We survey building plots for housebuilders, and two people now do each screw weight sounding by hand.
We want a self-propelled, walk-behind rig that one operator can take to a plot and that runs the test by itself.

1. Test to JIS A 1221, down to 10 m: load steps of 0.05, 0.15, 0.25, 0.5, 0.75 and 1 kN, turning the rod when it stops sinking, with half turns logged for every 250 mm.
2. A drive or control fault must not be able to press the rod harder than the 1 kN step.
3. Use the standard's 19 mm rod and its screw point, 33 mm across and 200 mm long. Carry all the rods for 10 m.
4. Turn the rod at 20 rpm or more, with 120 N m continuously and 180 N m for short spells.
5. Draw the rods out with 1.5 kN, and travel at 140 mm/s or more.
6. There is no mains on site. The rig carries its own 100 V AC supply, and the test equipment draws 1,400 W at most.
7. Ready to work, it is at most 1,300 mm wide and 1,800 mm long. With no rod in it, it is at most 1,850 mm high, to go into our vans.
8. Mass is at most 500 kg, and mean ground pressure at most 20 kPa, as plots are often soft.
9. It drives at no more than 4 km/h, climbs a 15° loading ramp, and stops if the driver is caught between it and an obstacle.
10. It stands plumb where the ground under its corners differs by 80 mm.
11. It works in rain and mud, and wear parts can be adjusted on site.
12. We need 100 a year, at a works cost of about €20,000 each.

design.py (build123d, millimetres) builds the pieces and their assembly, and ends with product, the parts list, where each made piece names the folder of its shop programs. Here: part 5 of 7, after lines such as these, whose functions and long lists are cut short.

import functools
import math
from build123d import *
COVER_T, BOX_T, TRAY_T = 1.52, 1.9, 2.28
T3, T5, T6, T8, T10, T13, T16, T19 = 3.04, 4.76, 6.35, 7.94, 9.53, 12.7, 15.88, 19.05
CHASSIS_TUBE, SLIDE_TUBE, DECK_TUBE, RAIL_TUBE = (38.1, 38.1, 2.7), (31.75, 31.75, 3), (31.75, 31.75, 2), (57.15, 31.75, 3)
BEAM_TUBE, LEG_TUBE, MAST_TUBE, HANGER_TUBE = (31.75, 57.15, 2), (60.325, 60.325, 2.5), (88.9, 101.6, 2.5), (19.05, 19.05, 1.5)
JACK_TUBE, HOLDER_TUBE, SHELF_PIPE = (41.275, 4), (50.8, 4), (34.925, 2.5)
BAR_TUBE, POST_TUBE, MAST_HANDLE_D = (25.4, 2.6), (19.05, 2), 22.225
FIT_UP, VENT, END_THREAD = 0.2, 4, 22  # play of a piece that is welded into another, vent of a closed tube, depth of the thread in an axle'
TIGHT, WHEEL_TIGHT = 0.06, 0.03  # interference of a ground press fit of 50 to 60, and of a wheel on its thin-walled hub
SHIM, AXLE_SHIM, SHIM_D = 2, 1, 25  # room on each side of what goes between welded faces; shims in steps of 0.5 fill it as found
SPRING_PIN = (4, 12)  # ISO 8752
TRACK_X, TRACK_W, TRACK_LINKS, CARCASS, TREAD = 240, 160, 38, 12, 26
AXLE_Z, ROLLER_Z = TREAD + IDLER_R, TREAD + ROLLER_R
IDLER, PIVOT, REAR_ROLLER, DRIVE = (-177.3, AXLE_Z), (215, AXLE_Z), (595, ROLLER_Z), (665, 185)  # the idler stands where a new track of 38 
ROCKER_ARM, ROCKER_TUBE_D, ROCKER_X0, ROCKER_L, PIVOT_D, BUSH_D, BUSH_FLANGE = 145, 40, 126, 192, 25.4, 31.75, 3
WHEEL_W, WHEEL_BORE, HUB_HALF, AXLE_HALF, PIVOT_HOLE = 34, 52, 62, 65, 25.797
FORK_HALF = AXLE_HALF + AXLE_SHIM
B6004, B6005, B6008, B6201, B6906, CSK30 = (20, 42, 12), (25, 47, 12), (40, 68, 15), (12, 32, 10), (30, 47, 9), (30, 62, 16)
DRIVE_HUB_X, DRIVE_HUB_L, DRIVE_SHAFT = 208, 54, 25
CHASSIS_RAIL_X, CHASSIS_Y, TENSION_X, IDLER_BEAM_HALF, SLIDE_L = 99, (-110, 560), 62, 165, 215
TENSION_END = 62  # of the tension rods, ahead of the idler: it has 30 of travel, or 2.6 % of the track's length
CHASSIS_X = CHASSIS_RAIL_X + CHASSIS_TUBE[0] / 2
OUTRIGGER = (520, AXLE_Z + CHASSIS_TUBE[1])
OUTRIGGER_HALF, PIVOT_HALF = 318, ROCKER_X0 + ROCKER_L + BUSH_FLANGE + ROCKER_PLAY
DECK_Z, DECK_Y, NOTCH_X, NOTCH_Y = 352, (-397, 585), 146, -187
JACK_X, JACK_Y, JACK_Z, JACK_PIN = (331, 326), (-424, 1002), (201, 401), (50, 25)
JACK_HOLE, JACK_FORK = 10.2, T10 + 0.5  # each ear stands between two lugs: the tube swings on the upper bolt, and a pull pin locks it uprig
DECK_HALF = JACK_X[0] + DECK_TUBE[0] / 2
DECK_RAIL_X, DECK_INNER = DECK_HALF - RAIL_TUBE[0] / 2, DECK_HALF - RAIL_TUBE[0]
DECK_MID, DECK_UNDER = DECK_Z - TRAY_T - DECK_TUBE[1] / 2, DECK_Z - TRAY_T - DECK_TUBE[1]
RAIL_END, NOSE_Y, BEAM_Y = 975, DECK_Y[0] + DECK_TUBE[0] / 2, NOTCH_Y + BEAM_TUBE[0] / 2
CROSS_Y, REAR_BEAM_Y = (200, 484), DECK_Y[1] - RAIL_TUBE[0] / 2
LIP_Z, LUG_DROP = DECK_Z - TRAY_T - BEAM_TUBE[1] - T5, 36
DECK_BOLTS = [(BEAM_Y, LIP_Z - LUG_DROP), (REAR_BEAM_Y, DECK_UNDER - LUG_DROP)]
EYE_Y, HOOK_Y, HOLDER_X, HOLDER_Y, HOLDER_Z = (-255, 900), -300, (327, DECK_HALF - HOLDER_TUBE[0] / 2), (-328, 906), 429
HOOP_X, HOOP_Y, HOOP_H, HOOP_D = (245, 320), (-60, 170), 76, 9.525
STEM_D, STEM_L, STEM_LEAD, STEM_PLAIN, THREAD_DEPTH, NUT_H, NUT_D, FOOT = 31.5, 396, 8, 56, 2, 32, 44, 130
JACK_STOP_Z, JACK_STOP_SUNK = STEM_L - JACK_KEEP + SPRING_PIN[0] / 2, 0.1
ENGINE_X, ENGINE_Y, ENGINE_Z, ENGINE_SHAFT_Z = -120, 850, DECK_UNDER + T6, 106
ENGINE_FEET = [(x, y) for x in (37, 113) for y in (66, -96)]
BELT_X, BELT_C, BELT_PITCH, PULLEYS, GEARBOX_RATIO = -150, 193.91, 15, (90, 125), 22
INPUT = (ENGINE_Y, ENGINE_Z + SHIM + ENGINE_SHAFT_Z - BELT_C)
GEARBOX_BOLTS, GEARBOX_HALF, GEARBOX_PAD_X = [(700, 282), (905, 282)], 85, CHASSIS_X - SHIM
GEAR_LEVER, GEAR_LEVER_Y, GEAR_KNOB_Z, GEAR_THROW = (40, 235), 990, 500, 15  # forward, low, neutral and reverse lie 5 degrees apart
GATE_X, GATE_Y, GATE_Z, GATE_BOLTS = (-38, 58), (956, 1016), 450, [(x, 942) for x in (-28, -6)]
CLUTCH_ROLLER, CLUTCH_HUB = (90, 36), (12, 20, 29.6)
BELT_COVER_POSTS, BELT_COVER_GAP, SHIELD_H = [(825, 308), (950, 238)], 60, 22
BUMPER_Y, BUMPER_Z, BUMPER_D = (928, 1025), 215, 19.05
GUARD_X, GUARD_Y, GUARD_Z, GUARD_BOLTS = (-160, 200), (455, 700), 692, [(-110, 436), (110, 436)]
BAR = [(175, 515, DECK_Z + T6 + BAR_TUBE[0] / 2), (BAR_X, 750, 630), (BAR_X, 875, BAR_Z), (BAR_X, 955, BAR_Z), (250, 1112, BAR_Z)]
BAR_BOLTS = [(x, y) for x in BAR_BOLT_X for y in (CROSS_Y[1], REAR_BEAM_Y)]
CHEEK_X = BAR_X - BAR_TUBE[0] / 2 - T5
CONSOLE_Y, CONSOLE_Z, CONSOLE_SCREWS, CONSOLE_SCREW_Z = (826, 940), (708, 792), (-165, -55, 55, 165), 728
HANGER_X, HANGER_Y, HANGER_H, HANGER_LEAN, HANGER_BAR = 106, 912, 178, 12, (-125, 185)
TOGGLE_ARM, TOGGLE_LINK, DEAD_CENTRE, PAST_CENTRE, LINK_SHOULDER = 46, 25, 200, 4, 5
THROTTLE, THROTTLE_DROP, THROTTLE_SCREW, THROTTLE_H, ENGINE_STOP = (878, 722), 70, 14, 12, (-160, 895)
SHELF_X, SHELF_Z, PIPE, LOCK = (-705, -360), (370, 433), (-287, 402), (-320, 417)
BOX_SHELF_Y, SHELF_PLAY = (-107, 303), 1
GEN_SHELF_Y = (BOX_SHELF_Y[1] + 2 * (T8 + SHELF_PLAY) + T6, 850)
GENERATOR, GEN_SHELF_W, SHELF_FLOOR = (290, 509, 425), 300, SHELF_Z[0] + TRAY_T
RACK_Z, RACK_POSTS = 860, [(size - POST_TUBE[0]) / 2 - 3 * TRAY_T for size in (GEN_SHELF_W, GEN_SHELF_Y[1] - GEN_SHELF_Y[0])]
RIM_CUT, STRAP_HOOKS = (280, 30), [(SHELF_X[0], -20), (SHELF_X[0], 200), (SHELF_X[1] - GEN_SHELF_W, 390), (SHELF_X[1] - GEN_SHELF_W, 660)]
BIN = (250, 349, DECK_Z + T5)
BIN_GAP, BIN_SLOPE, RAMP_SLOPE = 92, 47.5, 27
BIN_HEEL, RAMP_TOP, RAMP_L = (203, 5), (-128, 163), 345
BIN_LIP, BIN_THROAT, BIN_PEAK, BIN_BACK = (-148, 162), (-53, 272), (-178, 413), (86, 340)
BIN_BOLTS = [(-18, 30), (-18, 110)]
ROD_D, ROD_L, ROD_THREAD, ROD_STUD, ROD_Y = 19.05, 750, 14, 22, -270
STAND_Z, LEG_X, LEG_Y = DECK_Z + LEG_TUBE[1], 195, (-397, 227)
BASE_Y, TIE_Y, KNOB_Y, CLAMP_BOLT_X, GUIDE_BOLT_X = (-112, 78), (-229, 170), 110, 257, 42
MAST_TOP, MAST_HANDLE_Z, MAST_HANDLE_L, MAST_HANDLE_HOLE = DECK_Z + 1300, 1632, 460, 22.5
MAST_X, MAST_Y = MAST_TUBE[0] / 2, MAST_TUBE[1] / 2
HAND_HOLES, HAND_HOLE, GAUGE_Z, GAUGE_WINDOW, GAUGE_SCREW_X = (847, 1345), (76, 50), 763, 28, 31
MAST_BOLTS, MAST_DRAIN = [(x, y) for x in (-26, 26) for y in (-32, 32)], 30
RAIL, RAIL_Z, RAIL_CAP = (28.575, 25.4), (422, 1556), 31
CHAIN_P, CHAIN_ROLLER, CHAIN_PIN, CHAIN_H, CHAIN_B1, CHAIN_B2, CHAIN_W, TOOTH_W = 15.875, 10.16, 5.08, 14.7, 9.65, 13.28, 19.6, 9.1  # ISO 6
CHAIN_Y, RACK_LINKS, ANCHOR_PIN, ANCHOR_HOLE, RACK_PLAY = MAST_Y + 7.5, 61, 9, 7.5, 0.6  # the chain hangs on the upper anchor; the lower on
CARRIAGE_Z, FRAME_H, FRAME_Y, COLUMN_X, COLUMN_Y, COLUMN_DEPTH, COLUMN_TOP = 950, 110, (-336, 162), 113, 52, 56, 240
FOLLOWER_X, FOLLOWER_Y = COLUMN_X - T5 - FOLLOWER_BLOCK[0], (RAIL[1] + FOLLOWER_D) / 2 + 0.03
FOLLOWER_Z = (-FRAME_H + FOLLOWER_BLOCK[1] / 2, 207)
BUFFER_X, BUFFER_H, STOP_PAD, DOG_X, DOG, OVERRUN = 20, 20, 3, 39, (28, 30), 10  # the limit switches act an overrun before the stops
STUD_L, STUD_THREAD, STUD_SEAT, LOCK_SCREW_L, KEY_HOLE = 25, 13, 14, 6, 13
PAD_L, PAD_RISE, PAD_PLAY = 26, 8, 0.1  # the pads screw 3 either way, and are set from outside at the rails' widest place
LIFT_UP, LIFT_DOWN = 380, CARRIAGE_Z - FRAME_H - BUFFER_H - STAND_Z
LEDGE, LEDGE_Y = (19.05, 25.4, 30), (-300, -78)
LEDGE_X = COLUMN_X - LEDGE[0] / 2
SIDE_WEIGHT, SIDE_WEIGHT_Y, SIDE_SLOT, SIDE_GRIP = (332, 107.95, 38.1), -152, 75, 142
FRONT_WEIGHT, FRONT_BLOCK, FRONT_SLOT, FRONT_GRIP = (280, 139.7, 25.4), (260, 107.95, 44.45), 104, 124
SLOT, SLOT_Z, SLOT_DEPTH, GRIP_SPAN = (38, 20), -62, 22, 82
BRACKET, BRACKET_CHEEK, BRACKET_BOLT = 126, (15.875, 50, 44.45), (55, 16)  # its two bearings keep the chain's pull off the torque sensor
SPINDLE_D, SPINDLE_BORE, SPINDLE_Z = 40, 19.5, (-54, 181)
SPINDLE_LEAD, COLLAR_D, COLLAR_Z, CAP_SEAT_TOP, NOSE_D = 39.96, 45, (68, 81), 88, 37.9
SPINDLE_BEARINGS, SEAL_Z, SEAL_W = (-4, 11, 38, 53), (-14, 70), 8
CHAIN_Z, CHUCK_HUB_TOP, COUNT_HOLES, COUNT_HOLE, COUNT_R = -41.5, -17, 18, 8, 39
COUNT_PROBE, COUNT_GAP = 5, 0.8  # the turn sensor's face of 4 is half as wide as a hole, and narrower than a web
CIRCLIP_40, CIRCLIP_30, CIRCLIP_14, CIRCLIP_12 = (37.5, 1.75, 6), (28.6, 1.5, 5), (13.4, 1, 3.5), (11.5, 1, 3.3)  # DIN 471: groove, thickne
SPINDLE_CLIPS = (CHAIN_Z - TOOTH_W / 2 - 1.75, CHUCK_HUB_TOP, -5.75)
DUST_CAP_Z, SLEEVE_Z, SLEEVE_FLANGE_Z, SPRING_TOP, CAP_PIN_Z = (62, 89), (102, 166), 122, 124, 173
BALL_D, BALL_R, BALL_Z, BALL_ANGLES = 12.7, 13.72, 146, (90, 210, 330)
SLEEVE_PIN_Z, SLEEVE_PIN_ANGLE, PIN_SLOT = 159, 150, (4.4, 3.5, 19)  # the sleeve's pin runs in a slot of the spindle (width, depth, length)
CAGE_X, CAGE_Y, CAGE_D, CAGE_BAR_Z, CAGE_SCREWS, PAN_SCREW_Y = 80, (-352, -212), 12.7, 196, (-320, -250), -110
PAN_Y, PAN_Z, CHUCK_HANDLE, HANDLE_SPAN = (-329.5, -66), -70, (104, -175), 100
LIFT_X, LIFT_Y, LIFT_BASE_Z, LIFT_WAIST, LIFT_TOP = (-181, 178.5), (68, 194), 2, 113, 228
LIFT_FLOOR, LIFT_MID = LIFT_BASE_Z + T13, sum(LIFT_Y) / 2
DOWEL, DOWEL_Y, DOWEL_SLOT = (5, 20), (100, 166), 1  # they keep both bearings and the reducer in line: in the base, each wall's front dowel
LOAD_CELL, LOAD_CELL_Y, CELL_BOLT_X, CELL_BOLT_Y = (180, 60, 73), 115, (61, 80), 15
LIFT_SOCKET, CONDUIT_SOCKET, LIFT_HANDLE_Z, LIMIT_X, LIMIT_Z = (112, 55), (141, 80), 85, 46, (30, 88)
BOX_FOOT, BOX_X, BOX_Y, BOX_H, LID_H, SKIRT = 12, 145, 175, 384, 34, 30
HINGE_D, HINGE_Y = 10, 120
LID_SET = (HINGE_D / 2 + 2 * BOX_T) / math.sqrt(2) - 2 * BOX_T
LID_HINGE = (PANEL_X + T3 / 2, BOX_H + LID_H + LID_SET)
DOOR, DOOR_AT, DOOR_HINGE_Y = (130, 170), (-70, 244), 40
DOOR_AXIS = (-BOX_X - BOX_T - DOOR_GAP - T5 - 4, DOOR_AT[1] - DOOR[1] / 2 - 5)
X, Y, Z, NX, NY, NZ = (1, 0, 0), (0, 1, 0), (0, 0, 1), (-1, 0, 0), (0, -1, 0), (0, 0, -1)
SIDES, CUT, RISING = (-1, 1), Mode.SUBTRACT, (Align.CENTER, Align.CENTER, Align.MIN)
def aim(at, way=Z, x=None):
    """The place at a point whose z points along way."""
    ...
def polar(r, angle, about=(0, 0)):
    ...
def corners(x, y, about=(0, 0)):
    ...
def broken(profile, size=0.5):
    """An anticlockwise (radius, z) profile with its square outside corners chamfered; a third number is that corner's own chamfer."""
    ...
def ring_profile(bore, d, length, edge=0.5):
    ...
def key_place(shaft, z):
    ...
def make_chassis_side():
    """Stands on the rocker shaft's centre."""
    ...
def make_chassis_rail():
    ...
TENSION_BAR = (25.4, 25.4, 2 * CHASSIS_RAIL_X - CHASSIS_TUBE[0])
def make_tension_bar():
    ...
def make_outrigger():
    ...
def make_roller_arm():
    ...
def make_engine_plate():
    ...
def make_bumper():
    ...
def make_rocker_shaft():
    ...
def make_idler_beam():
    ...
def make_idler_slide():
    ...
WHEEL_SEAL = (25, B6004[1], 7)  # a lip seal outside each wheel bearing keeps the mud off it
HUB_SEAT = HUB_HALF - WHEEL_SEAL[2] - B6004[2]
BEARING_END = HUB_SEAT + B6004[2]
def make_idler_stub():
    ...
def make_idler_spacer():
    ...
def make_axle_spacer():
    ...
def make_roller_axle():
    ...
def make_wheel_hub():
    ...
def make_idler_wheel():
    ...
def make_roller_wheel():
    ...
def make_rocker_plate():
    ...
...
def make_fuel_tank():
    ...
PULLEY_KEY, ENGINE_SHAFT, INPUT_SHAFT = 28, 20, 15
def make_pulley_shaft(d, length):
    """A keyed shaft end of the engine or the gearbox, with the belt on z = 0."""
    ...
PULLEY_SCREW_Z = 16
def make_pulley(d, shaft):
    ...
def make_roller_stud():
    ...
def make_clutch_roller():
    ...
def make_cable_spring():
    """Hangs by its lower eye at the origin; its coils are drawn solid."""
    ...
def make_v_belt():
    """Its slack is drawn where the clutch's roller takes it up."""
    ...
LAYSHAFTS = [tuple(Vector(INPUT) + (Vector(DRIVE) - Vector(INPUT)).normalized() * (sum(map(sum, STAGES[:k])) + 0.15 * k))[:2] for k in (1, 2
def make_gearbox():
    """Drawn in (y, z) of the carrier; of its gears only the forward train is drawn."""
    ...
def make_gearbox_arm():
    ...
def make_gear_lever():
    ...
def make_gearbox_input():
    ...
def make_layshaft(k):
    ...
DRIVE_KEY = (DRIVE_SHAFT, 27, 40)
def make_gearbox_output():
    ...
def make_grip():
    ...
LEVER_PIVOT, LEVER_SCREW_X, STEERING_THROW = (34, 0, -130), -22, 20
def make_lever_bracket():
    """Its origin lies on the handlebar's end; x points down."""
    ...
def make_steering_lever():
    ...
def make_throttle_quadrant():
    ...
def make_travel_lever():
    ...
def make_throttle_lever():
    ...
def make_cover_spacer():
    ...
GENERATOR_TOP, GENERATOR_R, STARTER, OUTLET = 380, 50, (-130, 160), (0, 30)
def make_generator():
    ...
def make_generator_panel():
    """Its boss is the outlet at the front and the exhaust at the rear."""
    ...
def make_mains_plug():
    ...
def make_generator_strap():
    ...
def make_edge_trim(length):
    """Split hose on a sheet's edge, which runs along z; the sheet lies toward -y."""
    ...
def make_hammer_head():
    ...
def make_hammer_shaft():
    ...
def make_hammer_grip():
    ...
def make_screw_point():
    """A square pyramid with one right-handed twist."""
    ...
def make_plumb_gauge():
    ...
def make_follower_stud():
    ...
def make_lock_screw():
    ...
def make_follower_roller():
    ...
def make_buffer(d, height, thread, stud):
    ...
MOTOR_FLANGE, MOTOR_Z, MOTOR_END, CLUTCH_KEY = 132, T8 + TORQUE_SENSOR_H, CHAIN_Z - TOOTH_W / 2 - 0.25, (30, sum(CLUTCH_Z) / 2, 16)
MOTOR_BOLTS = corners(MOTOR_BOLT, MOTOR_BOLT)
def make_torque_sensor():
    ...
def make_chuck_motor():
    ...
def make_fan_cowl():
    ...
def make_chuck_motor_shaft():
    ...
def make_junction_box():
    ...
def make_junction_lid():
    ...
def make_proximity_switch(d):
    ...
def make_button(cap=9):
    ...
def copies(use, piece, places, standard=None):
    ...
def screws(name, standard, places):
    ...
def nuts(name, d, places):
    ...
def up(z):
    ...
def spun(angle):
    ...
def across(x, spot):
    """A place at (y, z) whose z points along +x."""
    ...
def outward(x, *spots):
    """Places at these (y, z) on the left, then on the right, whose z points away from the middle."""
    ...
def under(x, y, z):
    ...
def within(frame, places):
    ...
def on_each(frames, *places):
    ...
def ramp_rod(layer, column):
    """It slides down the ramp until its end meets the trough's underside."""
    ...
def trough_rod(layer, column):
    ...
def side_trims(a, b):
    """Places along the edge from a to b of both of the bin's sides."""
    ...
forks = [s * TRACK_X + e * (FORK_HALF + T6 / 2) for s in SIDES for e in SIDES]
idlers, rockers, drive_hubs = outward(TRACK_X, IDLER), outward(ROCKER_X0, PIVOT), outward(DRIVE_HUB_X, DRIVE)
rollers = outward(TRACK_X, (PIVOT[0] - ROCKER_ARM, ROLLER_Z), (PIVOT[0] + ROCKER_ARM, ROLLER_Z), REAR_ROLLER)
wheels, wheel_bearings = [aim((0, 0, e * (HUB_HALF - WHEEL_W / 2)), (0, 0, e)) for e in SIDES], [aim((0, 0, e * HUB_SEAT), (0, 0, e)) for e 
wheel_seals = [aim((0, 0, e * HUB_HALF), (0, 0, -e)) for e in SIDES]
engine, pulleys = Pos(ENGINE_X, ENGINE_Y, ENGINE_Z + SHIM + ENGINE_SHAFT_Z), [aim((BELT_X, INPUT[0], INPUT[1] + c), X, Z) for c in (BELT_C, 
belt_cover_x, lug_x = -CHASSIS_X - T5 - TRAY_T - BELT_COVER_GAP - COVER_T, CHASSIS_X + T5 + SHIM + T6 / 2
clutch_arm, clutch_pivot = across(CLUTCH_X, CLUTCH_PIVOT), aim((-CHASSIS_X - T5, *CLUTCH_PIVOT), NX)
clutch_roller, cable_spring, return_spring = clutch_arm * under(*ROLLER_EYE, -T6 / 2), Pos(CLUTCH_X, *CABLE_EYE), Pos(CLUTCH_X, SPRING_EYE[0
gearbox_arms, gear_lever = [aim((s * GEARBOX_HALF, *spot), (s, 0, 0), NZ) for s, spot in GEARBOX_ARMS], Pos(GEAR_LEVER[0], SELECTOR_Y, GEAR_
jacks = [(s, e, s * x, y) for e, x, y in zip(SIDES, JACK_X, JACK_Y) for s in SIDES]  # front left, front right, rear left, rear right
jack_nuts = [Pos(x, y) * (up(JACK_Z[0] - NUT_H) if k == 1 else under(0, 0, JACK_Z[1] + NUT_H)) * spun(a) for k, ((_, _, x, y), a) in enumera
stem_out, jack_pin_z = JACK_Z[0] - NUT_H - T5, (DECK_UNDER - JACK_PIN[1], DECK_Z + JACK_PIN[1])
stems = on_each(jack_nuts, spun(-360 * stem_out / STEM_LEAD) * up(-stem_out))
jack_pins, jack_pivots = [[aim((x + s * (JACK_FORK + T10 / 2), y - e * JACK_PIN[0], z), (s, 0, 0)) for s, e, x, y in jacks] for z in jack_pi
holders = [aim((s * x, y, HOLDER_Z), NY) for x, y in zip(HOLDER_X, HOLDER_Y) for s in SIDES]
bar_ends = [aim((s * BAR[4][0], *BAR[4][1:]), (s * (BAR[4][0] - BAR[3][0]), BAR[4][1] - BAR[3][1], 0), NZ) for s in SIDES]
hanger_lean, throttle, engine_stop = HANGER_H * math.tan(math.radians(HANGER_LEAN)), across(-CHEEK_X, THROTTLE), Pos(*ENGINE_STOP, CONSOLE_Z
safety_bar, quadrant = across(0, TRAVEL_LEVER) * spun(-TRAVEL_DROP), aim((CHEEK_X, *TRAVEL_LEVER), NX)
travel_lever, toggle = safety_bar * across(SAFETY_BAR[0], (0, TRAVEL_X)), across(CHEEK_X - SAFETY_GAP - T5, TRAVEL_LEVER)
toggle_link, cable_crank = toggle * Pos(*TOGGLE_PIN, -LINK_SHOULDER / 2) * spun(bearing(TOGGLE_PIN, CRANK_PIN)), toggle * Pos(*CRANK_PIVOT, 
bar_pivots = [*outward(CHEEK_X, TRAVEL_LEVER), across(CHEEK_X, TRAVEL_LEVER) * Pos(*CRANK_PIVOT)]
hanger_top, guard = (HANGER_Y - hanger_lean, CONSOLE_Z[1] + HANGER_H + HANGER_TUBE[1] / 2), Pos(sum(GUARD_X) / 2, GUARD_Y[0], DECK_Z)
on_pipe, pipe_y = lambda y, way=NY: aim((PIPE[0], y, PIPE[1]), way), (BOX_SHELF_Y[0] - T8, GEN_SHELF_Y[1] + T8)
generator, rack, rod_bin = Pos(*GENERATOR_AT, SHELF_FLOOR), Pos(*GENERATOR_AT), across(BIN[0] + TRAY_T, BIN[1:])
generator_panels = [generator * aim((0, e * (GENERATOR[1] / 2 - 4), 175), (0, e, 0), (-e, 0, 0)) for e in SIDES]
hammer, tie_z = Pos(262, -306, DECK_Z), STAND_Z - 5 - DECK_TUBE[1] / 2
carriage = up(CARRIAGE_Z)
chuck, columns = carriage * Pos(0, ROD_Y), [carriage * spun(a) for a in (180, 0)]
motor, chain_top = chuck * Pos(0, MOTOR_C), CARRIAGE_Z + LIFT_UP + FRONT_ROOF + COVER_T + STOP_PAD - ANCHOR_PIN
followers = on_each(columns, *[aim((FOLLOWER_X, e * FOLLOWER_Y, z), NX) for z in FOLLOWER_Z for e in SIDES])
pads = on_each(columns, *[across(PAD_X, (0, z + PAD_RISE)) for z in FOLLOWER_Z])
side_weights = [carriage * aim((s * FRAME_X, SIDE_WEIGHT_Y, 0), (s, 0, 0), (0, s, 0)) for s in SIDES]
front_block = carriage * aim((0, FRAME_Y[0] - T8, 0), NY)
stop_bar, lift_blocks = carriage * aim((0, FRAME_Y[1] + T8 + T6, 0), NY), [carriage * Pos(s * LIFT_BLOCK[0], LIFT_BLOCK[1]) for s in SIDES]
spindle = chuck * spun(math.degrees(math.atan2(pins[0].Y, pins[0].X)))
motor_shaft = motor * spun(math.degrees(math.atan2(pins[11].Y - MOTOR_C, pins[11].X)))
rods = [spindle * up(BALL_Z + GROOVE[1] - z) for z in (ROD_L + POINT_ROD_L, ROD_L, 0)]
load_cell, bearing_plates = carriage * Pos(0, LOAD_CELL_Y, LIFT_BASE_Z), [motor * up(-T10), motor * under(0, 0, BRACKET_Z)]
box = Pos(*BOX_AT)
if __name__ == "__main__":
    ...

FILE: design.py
    lid_hinges = [box * aim((LID_HINGE[0], e * HINGE_Y, LID_HINGE[1]), (0, -e, 0)) for e in SIDES]
    door_hinges = [box * aim((DOOR_AXIS[0], DOOR_AT[0] + e * DOOR_HINGE_Y, DOOR_AXIS[1]), Y) for e in SIDES]
    lid = box * Pos(LID_HINGE[0], 0, LID_HINGE[1]) * Rot(0, 270, 0) * under(1 - BOX_X - LID_SET, 0, -LID_SET)

    hub, rod, handle, button, shim, dowel = make_wheel_hub(), make_rod(), make_bridge_handle(), make_button(), make_ring(10.5, SHIM_D, SHIM), make_round(ring_profile(0, *DOWEL))
    washer, inner_6004, outer_6004, clutch_inner, clutch_outer = make_ring(10.5, 30, 2.5), make_inner_ring(B6004), make_outer_ring(B6004), make_inner_ring(CSK30), make_outer_ring(CSK30)

    assembly = Compound(children=[
        *copies("Chassis side", make_chassis_side(), [across(s * (CHASSIS_X + T5 / 2), PIVOT) for s in SIDES]),  # Chassis side
        *copies("Chassis rail", make_chassis_rail(), [aim((s * CHASSIS_RAIL_X, CHASSIS_Y[0], AXLE_Z), Y) for s in SIDES]),  # Chassis rail
        *copies("Tension bar", make_tension_bar(), [across(0, (CHASSIS_Y[0] + TENSION_BAR[0] / 2, AXLE_Z))]),  # Tension bar
        *copies("Outrigger", make_outrigger(), [across(0, OUTRIGGER)]),  # Outrigger
        *copies("Roller arm", make_roller_arm(), [across(x, OUTRIGGER) for x in forks]),  # Roller arm
        *copies("Engine plate", make_engine_plate(), [Pos(0, ENGINE_Y, DECK_UNDER)]),  # Engine plate
        *copies("Engine nut", make_weld_nut(), [under(ENGINE_X + x, ENGINE_Y + y, DECK_UNDER) for x, y in ENGINE_FEET]),  # Engine nut
        *copies("Spacer nut", make_weld_nut(6), [across(-CHASSIS_X, spot) for spot in BELT_COVER_POSTS]),  # Spacer nut
        *copies("Bumper", make_bumper(), [Pos(0, BUMPER_Y[0], BUMPER_Z)]),  # Bumper
        *copies("Rocker shaft", make_rocker_shaft(), [across(0, PIVOT)]),  # Rocker shaft
        *copies("Idler beam", make_idler_beam(), [across(0, IDLER)]),  # Idler beam
        *copies("Idler slide", make_idler_slide(), [aim((s * CHASSIS_RAIL_X, IDLER[0] + CHASSIS_TUBE[0] / 2, AXLE_Z), Y) for s in SIDES]),  # Idler slide
        *copies("Idler stub", make_idler_stub(), outward(IDLER_BEAM_HALF, IDLER)),  # Idler stub
        *screws("Tension rod", "ROD M12x160", [aim((s * TENSION_X, IDLER[0] - TENSION_END, AXLE_Z), NY) for s in SIDES]),  # Tension rod
        *nuts("Tension nut", 12, [aim((s * TENSION_X, IDLER[0] + CHASSIS_TUBE[0] / 2, AXLE_Z), Y) for s in SIDES]),  # Tension nut
        *nuts("Tension lock nut", 12, [aim((s * TENSION_X, IDLER[0] - CHASSIS_TUBE[0] / 2, AXLE_Z), NY) for s in SIDES]),  # Tension lock nut
        *copies("Idler hub", hub, idlers),  # Idler hub
        *copies("Idler wheel", make_idler_wheel(), on_each(idlers, *wheels)),  # Idler wheel
        *copies("Idler bearing inner", inner_6004, on_each(idlers, *wheel_bearings)),  # Idler bearing inner
        *copies("Idler bearing outer", outer_6004, on_each(idlers, *wheel_bearings)),  # Idler bearing outer
        *copies("Idler spacer", make_idler_spacer(), on_each(idlers, up(-HUB_SEAT))),  # Idler spacer
        *copies("Idler washer", washer, on_each(idlers, up(AXLE_HALF))),  # End washer
        *screws("Idler bolt", "ISO4017 M10x20", on_each(idlers, up(AXLE_HALF + 2.5))),  # End bolt
        *copies("Rocker tube", make_rocker_tube(), rockers),  # Rocker tube
        *copies("Rocker plate", make_rocker_plate(), [across(x, PIVOT) for x in forks]),  # Rocker plate
        *copies("Rocker bush", make_rocker_bush(), on_each(rockers, up(0), under(0, 0, ROCKER_L))),  # Rocker bush
        *copies("Rocker washer", washer, outward(PIVOT_HALF, PIVOT)),  # End washer
        *screws("Rocker bolt", "ISO4017 M10x20", outward(PIVOT_HALF + 2.5, PIVOT)),  # End bolt
        *copies("Roller hub", hub, rollers),  # Roller hub
        *copies("Roller wheel", make_roller_wheel(), on_each(rollers, *wheels)),  # Roller wheel
        *copies("Roller bearing inner", inner_6004, on_each(rollers, *wheel_bearings)),  # Roller bearing inner
        *copies("Roller bearing outer", outer_6004, on_each(rollers, *wheel_bearings)),  # Roller bearing outer
        *copies("Wheel seal", make_shaft_seal(*WHEEL_SEAL), on_each(rollers + idlers, *wheel_seals)),  # Wheel seal
        *copies("Roller axle", make_roller_axle(), rollers),  # Roller axle
        *copies("Axle spacer", make_axle_spacer(), on_each(rollers, *on_each(wheel_bearings, up(B6004[2]))) + on_each(idlers, up(BEARING_END))),  # Axle spacer
        *copies("Axle shim", make_ring(10.5, SHIM_D, AXLE_SHIM), on_each(rollers, *on_each(wheel_bearings, up(AXLE_HALF - HUB_SEAT)))),  # Axle shim
        *screws("Axle bolt", "ISO4017 M10x25", on_each(rollers, *on_each(wheel_bearings, up(FORK_HALF + T6 - HUB_SEAT)))),  # Axle bolt
        *copies("Track sprocket", make_track_sprocket(), outward(TRACK_X, DRIVE)),  # Track sprocket
        *copies("Sprocket hub", make_sprocket_hub(), drive_hubs),  # Sprocket hub
        *copies("Sprocket key", make_key(*DRIVE_KEY[::2]), on_each(drive_hubs, key_place(*DRIVE_KEY[:2]))),  # Sprocket key
        *copies("Sprocket washer", washer, on_each(drive_hubs, up(DRIVE_HUB_L))),  # Sprocket washer
        *screws("Sprocket bolt", "ISO4017 M10x20", on_each(drive_hubs, up(DRIVE_HUB_L + 2.5))),  # Sprocket bolt
        *copies("Track", make_track(), [across(s * TRACK_X, (0, 0)) for s in SIDES]),  # Track
        *copies("Gearbox", make_gearbox(), [across(0, (0, 0))]),  # Gearbox
        *copies("Gearbox output", make_gearbox_output(), drive_hubs),  # Gearbox output
        *copies("Gearbox input", make_gearbox_input(), pulleys[1:]),  # Gearbox input
        *copies("First layshaft", make_layshaft(0), [across(0, LAYSHAFTS[0])]),  # First layshaft
        *copies("Second layshaft", make_layshaft(1), [across(0, LAYSHAFTS[1])]),  # Second layshaft
        *copies("Gearbox arm", make_gearbox_arm(), gearbox_arms),  # Gearbox arm
        *copies("Gear lever", make_gear_lever(), [gear_lever]),  # Gear lever
        *copies("Gear gate", make_gear_gate(), [Pos(0, GEAR_LEVER_Y, ENGINE_Z)]),  # Gear gate
        *screws("Gearbox bolt", "ISO4017 M10x25", outward(CHASSIS_X + T5, *GEARBOX_BOLTS)),  # Gearbox bolt
        *copies("Gearbox shim", shim, outward(GEARBOX_PAD_X, *GEARBOX_BOLTS)),  # Shim
        *copies("Gearbox pulley", make_pulley(PULLEYS[1], INPUT_SHAFT), pulleys[1:]),  # Gearbox pulley
        *copies("Gearbox key", make_key(INPUT_SHAFT, PULLEY_KEY), [pulleys[1] * key_place(INPUT_SHAFT, 2)]),  # Gearbox key
        *copies("Engine", make_engine(), [engine]),  # Engine
        *copies("Engine covers", make_engine_covers(), [engine]),  # Engine covers
        *copies("Fuel tank", make_fuel_tank(), [engine]),  # Fuel tank
        *copies("Engine shaft", make_pulley_shaft(ENGINE_SHAFT, 67.8), pulleys[:1]),  # Engine shaft
        *screws("Engine bolt", "ISO4017 M8x30", [Pos(ENGINE_X + x, ENGINE_Y + y, ENGINE_Z + SHIM + 15) for x, y in ENGINE_FEET]),  # Engine bolt
        *copies("Engine shim", shim, [Pos(ENGINE_X + x, ENGINE_Y + y, ENGINE_Z) for x, y in ENGINE_FEET]),  # Shim
        *copies("Engine pulley", make_pulley(PULLEYS[0], ENGINE_SHAFT), pulleys[:1]),  # Engine pulley
        *copies("Engine key", make_key(ENGINE_SHAFT, PULLEY_KEY), [pulleys[0] * key_place(ENGINE_SHAFT, 2)]),  # Engine key

        *screws("Pulley screw", "ISO4026 M6x10", [pulley * aim((0, -d / 2 - 10, PULLEY_SCREW_Z), NY) for pulley, d in zip(pulleys, (ENGINE_SHAFT, INPUT_SHAFT))]),  # Pulley screw
        *copies("V belt", make_v_belt(), [across(x, INPUT) for x in (BELT_X, BELT_X - BELT_PITCH)]),  # V belt
        *copies("Clutch arm", make_clutch_arm(), [clutch_arm]),  # Clutch arm
        *copies("Clutch hub", make_clutch_hub(), [clutch_pivot * up(FIT_UP)]),  # Clutch hub
        *copies("Clutch pivot", make_shoulder_screw(CLUTCH_HUB[0], 30), [clutch_pivot]),  # Clutch pivot
        *copies("Roller stud", make_roller_stud(), [clutch_roller]),  # Roller stud
        *copies("Clutch roller", make_clutch_roller(), [clutch_roller]),  # Clutch roller
        *copies("Cable spring", make_cable_spring(), [cable_spring]),  # Cable spring
        *copies("Return spring", make_return_spring(), [return_spring]),  # Return spring
        *copies("Belt cover", make_belt_cover(), [across(belt_cover_x, INPUT)]),  # Belt cover
        *copies("Belt shield", make_belt_shield(), outward(CHASSIS_X + T5, INPUT)[:1]),  # Belt shield
        *copies("Cover spacer", make_cover_spacer(), outward(CHASSIS_X + T5 + TRAY_T, *BELT_COVER_POSTS)[:2]),  # Cover spacer
        *screws("Belt cover screw", "ISO7380 M6x12", outward(-belt_cover_x, *BELT_COVER_POSTS)[:2]),  # Belt cover screw
        *copies("Deck plate", make_deck_plate(), [up(DECK_Z - TRAY_T)]),  # Deck plate
        *copies("Deck rail", make_deck_rail(), [aim((s * DECK_RAIL_X, DECK_Y[0] + TRAY_T, DECK_MID), Y) for s in SIDES]),  # Deck rail
        *copies("Deck rail cap", make_deck_rail_cap(), [aim((s * DECK_RAIL_X, y, DECK_MID), Y) for s in SIDES for y in (DECK_Y[0], RAIL_END - TRAY_T)]),  # Deck rail cap
        *copies("Rear beam", make_rear_beam(), [across(0, (REAR_BEAM_Y, DECK_MID))]),  # Rear beam
        *copies("Deck sleeve", make_bolt_sleeve(), [Pos(x, y, DECK_UNDER) for x, y in BAR_BOLTS]),  # Deck sleeve
        *copies("Deck cross tube", make_deck_cross_tube(), [across(0, (y, DECK_MID)) for y in CROSS_Y]),  # Deck cross tube
        *copies("Deck beam", make_deck_beam(), [across(0, (BEAM_Y, DECK_Z - TRAY_T - BEAM_TUBE[1] / 2))]),  # Deck beam
        *copies("Nose tube", make_nose_tube(), outward(NOTCH_X, (NOSE_Y, DECK_MID))),  # Nose tube
        *copies("Nose sleeve", make_bolt_sleeve(), [Pos(s * CLAMP_BOLT_X, NOSE_Y, DECK_UNDER) for s in SIDES]),  # Nose sleeve
        *copies("Notch tube", make_notch_tube(), [aim((s * (NOTCH_X + DECK_TUBE[0] / 2), DECK_Y[0] + DECK_TUBE[0], DECK_MID), Y) for s in SIDES]),  # Notch tube
        *copies("Deck lip", make_deck_lip(), [Pos(0, BEAM_Y, LIP_Z)]),  # Deck lip
        *copies("Deck lug", make_deck_lug(), [aim((s * lug_x, y, z + LUG_DROP), NX) for s in SIDES for y, z in DECK_BOLTS]),  # Deck lug
        *copies("Deck shim", shim, outward(CHASSIS_X + T5, *DECK_BOLTS)),  # Shim
        *screws("Deck bolt", "ISO4017 M10x25", on_each(outward(CHASSIS_X, *DECK_BOLTS), under(0, 0, 0))),  # Deck bolt
        *nuts("Deck nut", 10, outward(lug_x + T6 / 2, *DECK_BOLTS) + [clutch_pivot * under(0, 0, -T5)]),  # Deck nut
        *copies("Weld nut", make_weld_nut(), [under(x, y, DECK_Z - TRAY_T) for x, y in WELD_NUTS]),  # Weld nut
        *copies("Corner pad", make_corner_pad(), [Pos(s * DECK_RAIL_X, y, DECK_Z - TRAY_T) for s, y in ((-1, RAIL_END), (1, RAIL_END), (-1, RAIL_END - 96))]),  # Corner pad
        *copies("Lifting eye", make_lifting_eye(), [across(s * (DECK_HALF + T10 / 2), (y, DECK_UNDER)) for y in EYE_Y for s in SIDES]),  # Lifting eye
        *copies("Tie hook", make_tie_hook(), [Pos(s * JACK_X[0], HOOK_Y, DECK_UNDER) for s in SIDES]),  # Tie hook
        *copies("Deck hoop", make_deck_hoop(), [Pos(x, HOOP_Y[0], DECK_Z) for x in HOOP_X]),  # Deck hoop
        *copies("Holder post", make_holder_post(), holders),  # Holder post
        *copies("Holder ring", make_holder_ring(), holders),  # Holder ring
        *copies("Holder nut", make_weld_nut(), on_each(holders, aim((0, HOLDER_TUBE[0] / 2, 0), Y, Z))),  # Holder nut
        *copies("Wing screw", make_wing_screw(), on_each(holders, aim((0, HOLDER_TUBE[0] / 2 + 14, 0), Y, (1, 0, 1)))),  # Wing screw
        *copies("Jack lug", make_jack_lug(), [aim((x + f * JACK_FORK, y - e * JACK_PIN[0], z), way) for s, e, x, y in jacks for f in SIDES for z, way in ((DECK_UNDER, NX), (DECK_Z, X))]),  # Jack lug
        *copies("Jack rest", make_jack_rest(), [aim((x, RAIL_END if e > 0 else DECK_Y[0], DECK_MID), (0, e, 0)) for _, e, x, _ in jacks]),  # Jack rest
        *copies("Jack ear", make_jack_ear(), [aim((x, y - e * JACK_TUBE[0] / 2, z), X, (0, 0, e)) for s, e, x, y in jacks for z in jack_pin_z]),  # Jack ear
        *copies("Jack bolt", make_shoulder_screw(10, 30), on_each(jack_pivots, up(-30))),  # Jack bolt
        *copies("Jack lock nut", make_lock_nut(), on_each(jack_pivots, under(0, 0, -30)), "ISO7040 M8"),  # Jack lock nut
        *copies("Pull pin", make_pull_pin(), jack_pins),  # Pull pin
        *copies("Jack tube", make_jack_tube(), [Pos(x, y, JACK_Z[0]) for _, _, x, y in jacks]),  # Jack tube
        *copies("Jack stem", make_jack_stem(), stems),  # Jack stem
        *copies("Jack stop pin", make_spring_pin(), on_each(stems, across(STEM_D / 2 - JACK_STOP_SUNK - SPRING_PIN[1], (0, JACK_STOP_Z)))),  # Spring pin
        *copies("Jack foot", make_jack_foot(), [nut * up(-stem_out - T5) * spun(a) for nut, a in zip(jack_nuts, (0, -20, -65, 65))]),  # Jack foot
        *copies("Jack nut", make_jack_nut(), jack_nuts),  # Jack nut
        *copies("Nut handle", make_nut_handle(), on_each(jack_nuts, *outward(NUT_D / 2, (0, NUT_H / 2)))),  # Nut handle
        *copies("Handlebar", make_handlebar(), [Pos(0, *BAR[0][1:])]),  # Handlebar
        *copies("Handlebar foot", make_handlebar_foot(), [Pos(0, BAR[0][1], DECK_Z)]),  # Handlebar foot
        *screws("Handlebar bolt", "ISO4017 M8x50", [Pos(x, y, DECK_Z + T6) for x, y in BAR_BOLTS]),  # Handlebar bolt
        *nuts("Handlebar nut", 8, [under(x, y, DECK_UNDER) for x, y in BAR_BOLTS] + on_each(bar_pivots, up(T5))),  # Handlebar nut
        *copies("Console cheek", make_console_cheek(), [across(s * (CHEEK_X + T5 / 2), (CONSOLE_Y[0], CONSOLE_Z[0])) for s in SIDES]),  # Console cheek
        *copies("Console bar", make_console_bar(), [aim((0, CONSOLE_Y[0] + T3, CONSOLE_SCREW_Z), Y)]),  # Console bar
        *copies("Console", make_console(), [Pos(0, CONSOLE_Y[0], CONSOLE_Z[0])]),  # Console
        *screws("Console screw", "ISO7380 M6x10", [aim((x, CONSOLE_Y[0], CONSOLE_SCREW_Z), NY) for x in CONSOLE_SCREWS]),  # Console screw
        *copies("Hanger post", make_hanger_post(), [Pos(s * HANGER_X, HANGER_Y - hanger_lean / 2, CONSOLE_Z[1] + HANGER_H / 2) * Rot(HANGER_LEAN, 0, 0) for s in SIDES]),  # Hanger post
        *copies("Hanger bar", make_hanger_bar(), [across(HANGER_BAR[0], hanger_top)]),  # Hanger bar
        *copies("Hanger brace", make_hanger_brace(), [across(0, (HANGER_Y - hanger_lean / 2, CONSOLE_Z[1] + HANGER_H / 2)) * spun(HANGER_LEAN)]),  # Hanger brace
        *copies("Hanger tab", make_hanger_tab(), [across(x, hanger_top) for x in (HANGER_BAR[0] - T3, HANGER_BAR[1])]),  # Hanger tab
        *copies("Grip", make_grip(), bar_ends),  # Grip
        *copies("Lever bracket", make_lever_bracket(), bar_ends),  # Lever bracket
        *copies("Steering lever", make_steering_lever(), bar_ends),  # Steering lever
        *screws("Lever screw", "ISO4762 M5x16", on_each(bar_ends, aim((LEVER_SCREW_X, 8, LEVER_PIVOT[2]), Y)) + [throttle * under(e * THROTTLE_SCREW, 0, -T5) for e in SIDES]),  # Lever screw
        *copies("Travel quadrant", make_travel_quadrant(), [quadrant]),  # Travel quadrant
        *copies("Safety bar", make_safety_bar(), [safety_bar]),  # Safety bar
        *copies("Bar shim", shim, [quadrant * up(T3)]),  # Shim
        *copies("Bar pivot", make_shoulder_screw(10, 10), on_each(bar_pivots, under(0, 0, 0))),  # Bar pivot
        *copies("Travel lever", make_travel_lever(), [travel_lever]),  # Travel lever
        *copies("Throttle quadrant", make_throttle_quadrant(), [throttle]),  # Throttle quadrant
        *copies("Throttle lever", make_throttle_lever(), [throttle * spun(-THROTTLE_DROP)]),  # Throttle lever
        *copies("Quadrant screw", make_shoulder_screw(8, LINK_SHOULDER), [toggle * under(*pin, 0) for pin in (TOGGLE_PIN, CRANK_PIN)]),  # Quadrant screw
        *copies("Toggle link", make_toggle_link(), [toggle_link]),  # Toggle link
        *copies("Cable crank", make_cable_crank(), [cable_crank]),  # Cable crank
        *copies("Engine guard", make_engine_guard(), [guard]),  # Engine guard
        *copies("Guard rib", make_guard_rib(), [across(x, (GUARD_Y[0], DECK_Z)) for x, _ in GUARD_BOLTS]),  # Guard rib
        *copies("Guard blanket", make_guard_blanket(), [guard]),  # Guard blanket
        *screws("Guard bolt", "ISO4017 M8x16", [Pos(x, y, DECK_Z + COVER_T) for x, y in GUARD_BOLTS] + [Pos(x, y, ENGINE_Z + TRAY_T) for x, y in GATE_BOLTS]),  # Guard bolt
        *copies("Box shelf", make_box_shelf(), [Pos(sum(SHELF_X) / 2, sum(BOX_SHELF_Y) / 2, SHELF_Z[0])]),  # Box shelf
        *copies("Generator shelf", make_generator_shelf(), [rack * up(SHELF_Z[0])]),  # Generator shelf
        *copies("Shelf arm", make_shelf_arm(), [on_pipe(y + e * T8 / 2) for ends in (BOX_SHELF_Y, GEN_SHELF_Y) for e, y in zip(SIDES, ends)]),  # Shelf arm
        *copies("Pipe end bracket", make_pipe_end_bracket(), [on_pipe(pipe_y[0] - T6 / 2)]),  # Pipe end bracket
        *copies("Pipe bracket", make_pipe_bracket(), [on_pipe(y + T8 + T6 / 2) for y in (BOX_SHELF_Y[1] + SHELF_PLAY, GEN_SHELF_Y[1])]),  # Pipe bracket
        *copies("Shelf pipe", make_shelf_pipe(), [on_pipe(pipe_y[0], Y)]),  # Shelf pipe
        *copies("Pipe plug", make_pipe_plug(), [on_pipe(pipe_y[0], Y)]),  # Pipe plug
        *screws("Pipe bolt", "ISO4017 M10x20", [on_pipe(pipe_y[0] - T6)]),  # Pipe bolt
        *screws("Shelf lock bolt", "ISO4017 M8x16", [aim((LOCK[0], y + e * T6, LOCK[1]), (0, e, 0)) for e, y in zip(SIDES, pipe_y)]),  # Shelf lock bolt
        *copies("Strap hook", make_strap_hook(), [Pos(x + 12, y, SHELF_Z[0]) for x, y in STRAP_HOOKS]),  # Strap hook
        *copies("Rack spigot", make_rack_spigot(), [rack * Pos(x, y, SHELF_FLOOR) for x, y in corners(*RACK_POSTS)]),  # Rack spigot
        *copies("Rack post", make_rack_post(), [rack * Pos(x, y, SHELF_FLOOR) for x, y in corners(*RACK_POSTS)]),  # Rack post
        *copies("Post insert", make_ring(5, POST_TUBE[0] - 2 * POST_TUBE[1] - FIT_UP, 15), [rack * under(x, y, RACK_Z) for x, y in corners(*RACK_POSTS)]),  # Post insert
        *copies("Rack frame", make_rack_frame(), [rack * up(RACK_Z)]),  # Rack frame
        *copies("Rack tray", make_rack_tray(), [rack * up(RACK_Z + T5)]),  # Rack tray
        *screws("Tray screw", "ISO7380 M5x16", [rack * Pos(x, y, RACK_Z + T5 + COVER_T) for x, y in corners(*RACK_POSTS)]),  # Tray screw
        *copies("Generator", make_generator(), [generator]),  # Generator
        *copies("Generator panel", make_generator_panel(), generator_panels),  # Generator panel
        *copies("Mains plug", make_mains_plug(), [generator_panels[0] * Pos(*OUTLET)]),  # Mains plug
        *copies("Generator strap", make_generator_strap(), [generator]),  # Generator strap
        *copies("Bin side", make_bin_side(), [rod_bin * up(z) for z in (-TRAY_T, BIN_GAP)]),  # Bin side
        *copies("Bin trough", make_bin_trough(), [rod_bin]),  # Bin trough
        *copies("Bin back", make_bin_back(), [rod_bin]),  # Bin back
        *copies("Bin front", make_bin_front(), [rod_bin]),  # Bin front
        *copies("Bin ramp", make_bin_ramp(), [rod_bin]),  # Bin ramp
        *copies("Bin pocket", make_bin_pocket(), [rod_bin]),  # Bin pocket
        *copies("Bin hook", make_bin_hook(), [rod_bin * aim((*polar(-45, 180 - BIN_SLOPE, TROUGH_TOP), BIN_GAP / 2), (*polar(1, 270 - BIN_SLOPE), 0), Z) * up(TRAY_T / 2)]),  # Bin hook
        *copies("Bin foot", make_bin_foot(), [Pos(*BIN[:2], DECK_Z)]),  # Bin foot
        *screws("Bin bolt", "ISO4017 M8x16", [Pos(*BIN) * Pos(x, y) for x, y in BIN_BOLTS]),  # Bin bolt
        *copies("Throat trim", make_edge_trim(134), side_trims(BIN_LIP, BIN_THROAT)),  # Throat trim
        *copies("Top trim", make_edge_trim(270), side_trims(BIN_PEAK, BIN_BACK)),  # Top trim
        *copies("Lip trim", make_edge_trim(78), [rod_bin * Pos(*edge, 7) * spun(math.degrees(math.atan2(foot[0] - edge[0], edge[1] - foot[1]))) for foot, edge in ((FRONT_FOOT, FRONT_TOP), (BIN_HEEL, TROUGH_TOP))]),  # Lip trim
        *copies("Ramp rod", rod, [ramp_rod(layer, column) for layer in range(3) for column in range(4 - layer % 2)]),  # Ramp rod
        *copies("Trough rod", rod, [trough_rod(layer, column) for layer in range(2) for column in range(layer, 4 - layer)]),  # Trough rod
        *copies("Jack pad", make_jack_pad(), [Pos(128, 396, DECK_Z), Pos(120, 300, DECK_Z + JACK_PAD[0] / 2) * Rot(0, 90, 0)]),  # Jack pad
        *copies("Hammer head", make_hammer_head(), [hammer]),  # Hammer head
        *copies("Hammer shaft", make_hammer_shaft(), [hammer]),  # Hammer shaft
        *copies("Hammer grip", make_hammer_grip(), [hammer]),  # Hammer grip
        *copies("Stand leg", make_stand_leg(), [aim((s * LEG_X, LEG_Y[0], DECK_Z + LEG_TUBE[1] / 2), Y) for s in SIDES]),  # Stand leg
        *copies("Stand base", make_stand_base(), [up(STAND_Z)]),  # Stand base
        *copies("Stand tie", make_stand_tie(), [across(0, (y, tie_z)) for y in TIE_Y]),  # Stand tie
        *copies("Leg sleeve", make_leg_sleeve(), [Pos(s * LEG_X, KNOB_Y, DECK_Z) for s in SIDES]),  # Leg sleeve
        *copies("Tie sleeve", make_bolt_sleeve(), [Pos(s * GUIDE_BOLT_X, TIE_Y[0], tie_z - DECK_TUBE[1] / 2) for s in SIDES]),  # Tie sleeve
        *copies("Rod guide", make_rod_guide(), [Pos(0, ROD_Y, tie_z - DECK_TUBE[1] / 2 - T8)]),  # Rod guide
        *screws("Guide bolt", "ISO7380 M8x40", [Pos(s * GUIDE_BOLT_X, TIE_Y[0], tie_z + DECK_TUBE[1] / 2) for s in SIDES]),  # Guide bolt
        *copies("Leg clamp", make_leg_clamp(), [Pos(s * LEG_X, NOSE_Y, DECK_Z) * spun(90 - 90 * s) for s in SIDES]),  # Leg clamp
        *screws("Clamp bolt", "ISO4017 M8x50", [Pos(s * CLAMP_BOLT_X, NOSE_Y, DECK_Z + T5) for s in SIDES]),  # Clamp bolt
        *nuts("Clamp nut", 8, [under(s * CLAMP_BOLT_X, NOSE_Y, DECK_UNDER) for s in SIDES]),  # Hexagon nut
        *copies("Ring pin", make_ring_pin(), [Pos(s * LEG_X, NOSE_Y, STAND_Z + T5) for s in SIDES]),  # Ring pin
        *copies("Stand knob", make_knob_screw(75), [Pos(s * LEG_X, KNOB_Y, STAND_Z) for s in SIDES]),  # Stand knob
        *copies("Mast", make_mast(), [up(STAND_Z)]),  # Mast
        *copies("Mast foot", make_mast_foot(), [up(STAND_Z)]),  # Mast foot
        *screws("Mast bolt", "ISO4017 M10x25", [under(x, y, STAND_Z - T6) for x, y in MAST_BOLTS]),  # Mast bolt
        *copies("Mast cap", make_mast_cap(), [up(MAST_TOP - TRAY_T)]),  # Mast cap
        *copies("Mast handle", make_mast_handle(), [across(-MAST_HANDLE_L / 2, (0, MAST_HANDLE_Z))]),  # Mast handle
        *copies("Mast rail", make_mast_rail(), [Pos(s * (MAST_X + RAIL[0] / 2), 0, RAIL_Z[0]) for s in SIDES]),  # Mast rail
        *copies("Rail end", make_rail_end(), [Pos(s * (MAST_X + RAIL[0] / 2), 0, RAIL_Z[1]) for s in SIDES]),  # Rail end
        *copies("Chain anchor", make_chain_anchor(), [aim((0, CHAIN_Y, z), way) for z, way in ((chain_top - RACK_LINKS * CHAIN_P + RACK_PLAY, NX), (chain_top, X))]),  # Chain anchor
        *copies("Rack chain", make_rack_chain(), [across(0, (CHAIN_Y, chain_top))]),  # Rack chain
        *copies("Limit dog", make_limit_dog(), [aim((DOG_X, MAST_Y, CARRIAGE_Z + z), Y) for z in (LIMIT_Z[0] - LIFT_DOWN + OVERRUN - DOG[1] / 2, LIMIT_Z[1] + LIFT_UP - OVERRUN + DOG[1] / 2)]),  # Limit dog
        *copies("Plumb gauge", make_plumb_gauge(), [aim((0, MAST_TUBE[2] - MAST_Y, GAUGE_Z), Y)]),  # Plumb gauge
        *screws("Gauge screw", "ISO7380 M5x10", [aim((s * GAUGE_SCREW_X, -MAST_Y, GAUGE_Z), NY) for s in SIDES]),  # Gauge screw
        *copies("Guide column", make_guide_column(), on_each(columns, Pos(COLUMN_X, 0))),  # Guide column
        *copies("Guide cap", make_guide_cap(), on_each(columns, up(COLUMN_TOP))),  # Guide cap
        *copies("Follower block", make_follower_block(), on_each(columns, *[Pos(FOLLOWER_X, 0, z) for z in FOLLOWER_Z])),  # Follower block
        *copies("Follower stud", make_follower_stud(), followers),  # Follower stud
        *copies("Follower roller", make_follower_roller(), followers),  # Follower roller
        *copies("Follower lock screw", make_lock_screw(), on_each(pads, up(PAD_L))),  # Follower lock screw
        *copies("Follower nut", make_follower_nut(), on_each(followers, under(0, 0, -STUD_SEAT))),  # Follower nut
        *copies("Guide pad", make_guide_pad(), pads),  # Guide pad
        *copies("Buffer", make_buffer(30, BUFFER_H, 8, 10), on_each(columns, under(FOLLOWER_X + BUFFER_X, 0, -FRAME_H))),  # Buffer
        *copies("Frame side", make_frame_side(), [carriage * across(s * (COLUMN_X + T8 / 2), (0, 0)) for s in SIDES]),  # Frame side
        *copies("Frame front", make_frame_front(), [front_block * up(-T8)]),  # Frame front
        *copies("Frame rear", make_frame_rear(), [carriage * aim((0, FRAME_Y[1] + T8, 0), NY)]),  # Frame rear
        *copies("Frame shelf", make_frame_shelf(), [load_cell * up(-LOAD_CELL[2] - T13)]),  # Frame shelf
        *copies("Frame ledge", make_frame_ledge(), [carriage * Pos(s * LEDGE_X, y) for s in SIDES for y in LEDGE_Y] + lift_blocks),  # Frame ledge
        *copies("Side weight", make_side_weight(), side_weights),  # Side weight
        *screws("Side weight screw", "ISO4762 M8x25", on_each(side_weights, *[Pos(e * SIDE_SLOT, SLOT_Z, SIDE_WEIGHT[2] - SLOT_DEPTH) for e in SIDES])),  # Side weight screw
        *copies("Front block", make_front_block(), [front_block]),  # Front block
        *copies("Front weight", make_front_weight(), [front_block * up(FRONT_BLOCK[2])]),  # Front weight
        *screws("Front weight screw", "ISO4762 M8x55", [front_block * Pos(e * FRONT_SLOT, SLOT_Z, FRONT_BLOCK[2]) for e in SIDES]),  # Front weight screw
        *copies("Weight handle", make_weight_handle(), [at * Pos(e * grip, -size[1] / 2, size[2]) for at, grip, size in [*[(at, SIDE_GRIP, SIDE_WEIGHT) for at in side_weights], (front_block * up(FRONT_BLOCK[2]), FRONT_GRIP, FRONT_WEIGHT)] for e in SIDES]),  # Weight handle
        *copies("Chuck plate", make_chuck_plate(), [chuck]),  # Chuck plate
        *copies("Chuck housing", make_chuck_housing(), [chuck]),  # Chuck housing

        *screws("Housing screw", "ISO4762 M6x20", [chuck * under(x, y, 0) for x, y in HOUSING_SCREWS]),  # Housing screw
        *copies("Spindle", make_spindle(), [spindle]),  # Spindle
        *copies("Spindle bearing inner", make_inner_ring(B6008), [spindle * up(z) for z in SPINDLE_BEARINGS]),  # Spindle bearing inner
        *copies("Spindle bearing outer", make_outer_ring(B6008), [spindle * up(z) for z in SPINDLE_BEARINGS]),  # Spindle bearing outer
        *copies("Spindle circlip", make_circlip(CIRCLIP_40), [spindle * up(z) for z in SPINDLE_CLIPS]),  # Spindle circlip
        *copies("Spindle spacer", make_spindle_spacer(), [spindle * up(SPINDLE_BEARINGS[1] + B6008[2])]),  # Spindle spacer
        *copies("Shaft seal", make_shaft_seal(SPINDLE_D, B6008[1], SEAL_W), [chuck * up(SEAL_Z[0])]),  # Shaft seal
        *copies("Collar seal", make_shaft_seal(COLLAR_D, B6008[1], SEAL_W), [chuck * under(0, 0, SEAL_Z[1] + SEAL_W)]),  # Collar seal
        *copies("Dust cap", make_dust_cap(), [spindle]),  # Dust cap
        *copies("Sleeve spring", make_sleeve_spring(), [spindle * up(DUST_CAP_Z[1])]),  # Sleeve spring
        *copies("Release sleeve", make_release_sleeve(), [spindle]),  # Release sleeve
        *copies("Sleeve bush", make_ring(SLEEVE_BORE, SLEEVE_BUSH[0] + TIGHT, SLEEVE_BUSH[1]), [spindle * under(0, 0, SLEEVE_STEP)]),  # Sleeve bush
        *copies("Sleeve flange", make_sleeve_flange(), [spindle * up(SLEEVE_FLANGE_Z)]),  # Sleeve flange
        *copies("Sleeve pin", make_spring_pin(), [spindle * spun(SLEEVE_PIN_ANGLE) * across(SLEEVE_D / 2 - SPRING_PIN[1], (0, SLEEVE_PIN_Z))]),  # Spring pin
        *copies("Ball", make_ball(), [spindle * spun(a) * across(BALL_R, (0, BALL_Z)) for a in BALL_ANGLES], "BALL 12.7"),  # Ball
        *copies("Spindle cap", make_spindle_cap(), [spindle]),  # Spindle cap
        *copies("Cap pin", make_round(broken([(0, 0), (2.5, 0), (2.5, 10), (0, 10)])), [spindle * across(NOSE_D / 2 - CAP_PIN_HOLE[1], (0, CAP_PIN_Z))], "ISO2338 5x10"),  # Cap pin
        *copies("Cap ring", make_cap_ring(), [spindle * up(CAP_PIN_Z - 1.8)]),  # Cap ring
        *copies("Rod", rod, rods[1:]),  # Rod
        *copies("Point rod", make_point_rod(), rods[:1]),  # Point rod
        *copies("Screw point", make_screw_point(), rods[:1]),  # Screw point
        *copies("Chuck sprocket", make_chuck_sprocket(), [spindle * up(CHAIN_Z)]),  # Chuck sprocket
        *copies("Spindle key", make_key(SPINDLE_D, SPINDLE_KEY[1]), [spindle * key_place(SPINDLE_D, SPINDLE_KEY[0])]),  # Spindle key
        *copies("Chuck chain", make_chuck_chain(), [chuck * up(CHAIN_Z)]),  # Chuck chain
        *copies("Motor sprocket", make_motor_sprocket(), [motor_shaft * up(CHAIN_Z)]),  # Motor sprocket
        *copies("Chuck clutch inner", clutch_inner, [motor_shaft * up(CLUTCH_Z[0])]),  # Chuck clutch inner
        *copies("Chuck clutch outer", clutch_outer, [motor_shaft * up(CLUTCH_Z[0])]),  # Chuck clutch outer
        *copies("Chuck clutch key", make_key(*CLUTCH_KEY[::2]), [motor_shaft * key_place(*CLUTCH_KEY[:2])]),  # Chuck clutch key
        *copies("Motor circlip", make_circlip(CIRCLIP_30), [motor_shaft * under(0, 0, MOTOR_END - 0.05)]),  # Motor circlip
        *copies("Upper bearing plate", make_upper_bearing_plate(), bearing_plates[:1]),  # Upper bearing plate
        *copies("Bracket cheek", make_bracket_cheek(), [motor * Pos(s * BRACKET_BOLT[0], 0, BRACKET_Z) for s in SIDES]),  # Bracket cheek
        *copies("Lower bearing plate", make_lower_bearing_plate(), bearing_plates[1:]),  # Lower bearing plate
        *copies("Bracket bearing inner", make_inner_ring(B6906), bearing_plates),  # Bracket bearing inner
        *copies("Bracket bearing outer", make_outer_ring(B6906), bearing_plates),  # Bracket bearing outer
        *screws("Bracket bolt", "ISO4017 M8x60", [motor * under(x, y, BRACKET_Z - T8) for x, y in corners(*BRACKET_BOLT)]),  # Bracket bolt
        *copies("Torque sensor", make_torque_sensor(), [motor]),  # Torque sensor
        *screws("Sensor screw", "ISO4762 M8x25", [motor * under(x, y, -T10) for x, y in MOTOR_BOLTS]),  # Sensor screw
        *copies("Chuck motor", make_chuck_motor(), [motor]),  # Chuck motor
        *copies("Chuck motor shaft", make_chuck_motor_shaft(), [motor_shaft]),  # Chuck motor shaft
        *copies("Fan cowl", make_fan_cowl(), [motor]),  # Fan cowl
        *copies("Junction box", make_junction_box(), [motor]),  # Junction box
        *copies("Junction lid", make_junction_lid(), [motor]),  # Junction lid
        *screws("Chuck motor screw", "ISO4762 M8x20", [motor * Pos(x, y, MOTOR_Z + 10) for x, y in MOTOR_BOLTS]),  # Chuck motor screw
        *copies("Chain pan", make_chain_pan(), [chuck]),  # Chain pan
        *screws("Pan screw", "ISO4762 M6x10", [carriage * under(s * CAGE_X, PAN_SCREW_Y, -COVER_T) for s in SIDES]),  # Pan screw
        *copies("Turn sensor", make_proximity_switch(COUNT_PROBE), [chuck * under(COUNT_R, 0, CHAIN_Z - TOOTH_W / 2 - COUNT_GAP)]),  # Turn sensor
        *copies("Turn sensor nut", make_nut(COUNT_PROBE, 2.5), within(chuck, [Pos(COUNT_R, 0, PAN_Z + COVER_T), under(COUNT_R, 0, PAN_Z)]), "ISO4035 M5x0.5"),  # Turn sensor nut
        *copies("Guard hoop", make_guard_hoop(), [carriage * Pos(0, CAGE_Y[1], CAGE_Z)]),  # Guard hoop
        *copies("Guard arm", make_guard_arm(), [carriage * Pos(s * CAGE_X, CAGE_Y[0], CAGE_Z) for s in SIDES]),  # Guard arm
        *copies("Guard bar", make_guard_bar(), [carriage * across(0, (CAGE_Y[1], CAGE_BAR_Z))]),  # Guard bar
        *copies("Guard foot", make_guard_foot(), [carriage * Pos(s * CAGE_X, CAGE_Y[0], T8) for s in SIDES]),  # Guard foot
        *screws("Guard screw", "ISO4762 M6x16", [carriage * under(s * CAGE_X, y, -COVER_T) for s in SIDES for y in CAGE_SCREWS]),  # Guard screw
        *copies("Chuck handle", handle, [carriage * Pos(s * CHUCK_HANDLE[0], CHUCK_HANDLE[1], T8) * spun(90) for s in SIDES]),  # Chuck handle
        *screws("Chuck handle screw", "ISO4762 M6x16", [carriage * under(x, y, 0) for x, y in HANDLE_SCREWS]),  # Guard screw
        *copies("Clamp block", make_clamp_block(), [carriage * Pos(s * LEDGE_X, LEDGE_Y[0], T8) for s in SIDES] + lift_blocks),  # Clamp block
        *copies("Chuck knob", make_knob_screw(50), [carriage * Pos(s * LEDGE_X, LEDGE_Y[0], T8 + CLAMP_BLOCK[2]) for s in SIDES] + on_each(lift_blocks, up(CLAMP_BLOCK[2]))),  # Chuck knob
        *screws("Chuck bolt", "ISO4017 M8x30", [carriage * Pos(s * LEDGE_X, LEDGE_Y[1], T8) for s in SIDES]),  # Chuck bolt
        *copies("Lift base", make_lift_base(), [carriage * up(LIFT_BASE_Z)]),  # Lift base
        *copies("Gear plate", make_gear_plate(), [carriage * across(WALL_MIDS[0], (0, 0))]),  # Gear plate
        *copies("Left bearing wall", make_left_bearing_wall(), [carriage * across(WALL_MIDS[1], (0, 0))]),  # Left bearing wall
        *copies("Right bearing wall", make_right_bearing_wall(), [carriage * across(WALL_MIDS[2], (0, 0))]),  # Right bearing wall
        *copies("End plate", make_end_plate(), [carriage * across(WALL_MIDS[3], (0, 0))]),  # End plate
        *screws("Wall screw", "ISO4762 M6x25", [carriage * under(x, y, LIFT_BASE_Z) for x, y in WALL_SCREWS]),  # Wall screw
        *copies("Wall dowel", dowel, [carriage * Pos(x, y, LIFT_FLOOR - DOWEL[1] / 2) for x, y in DOWELS], "ISO2338 5x20"),  # Dowel
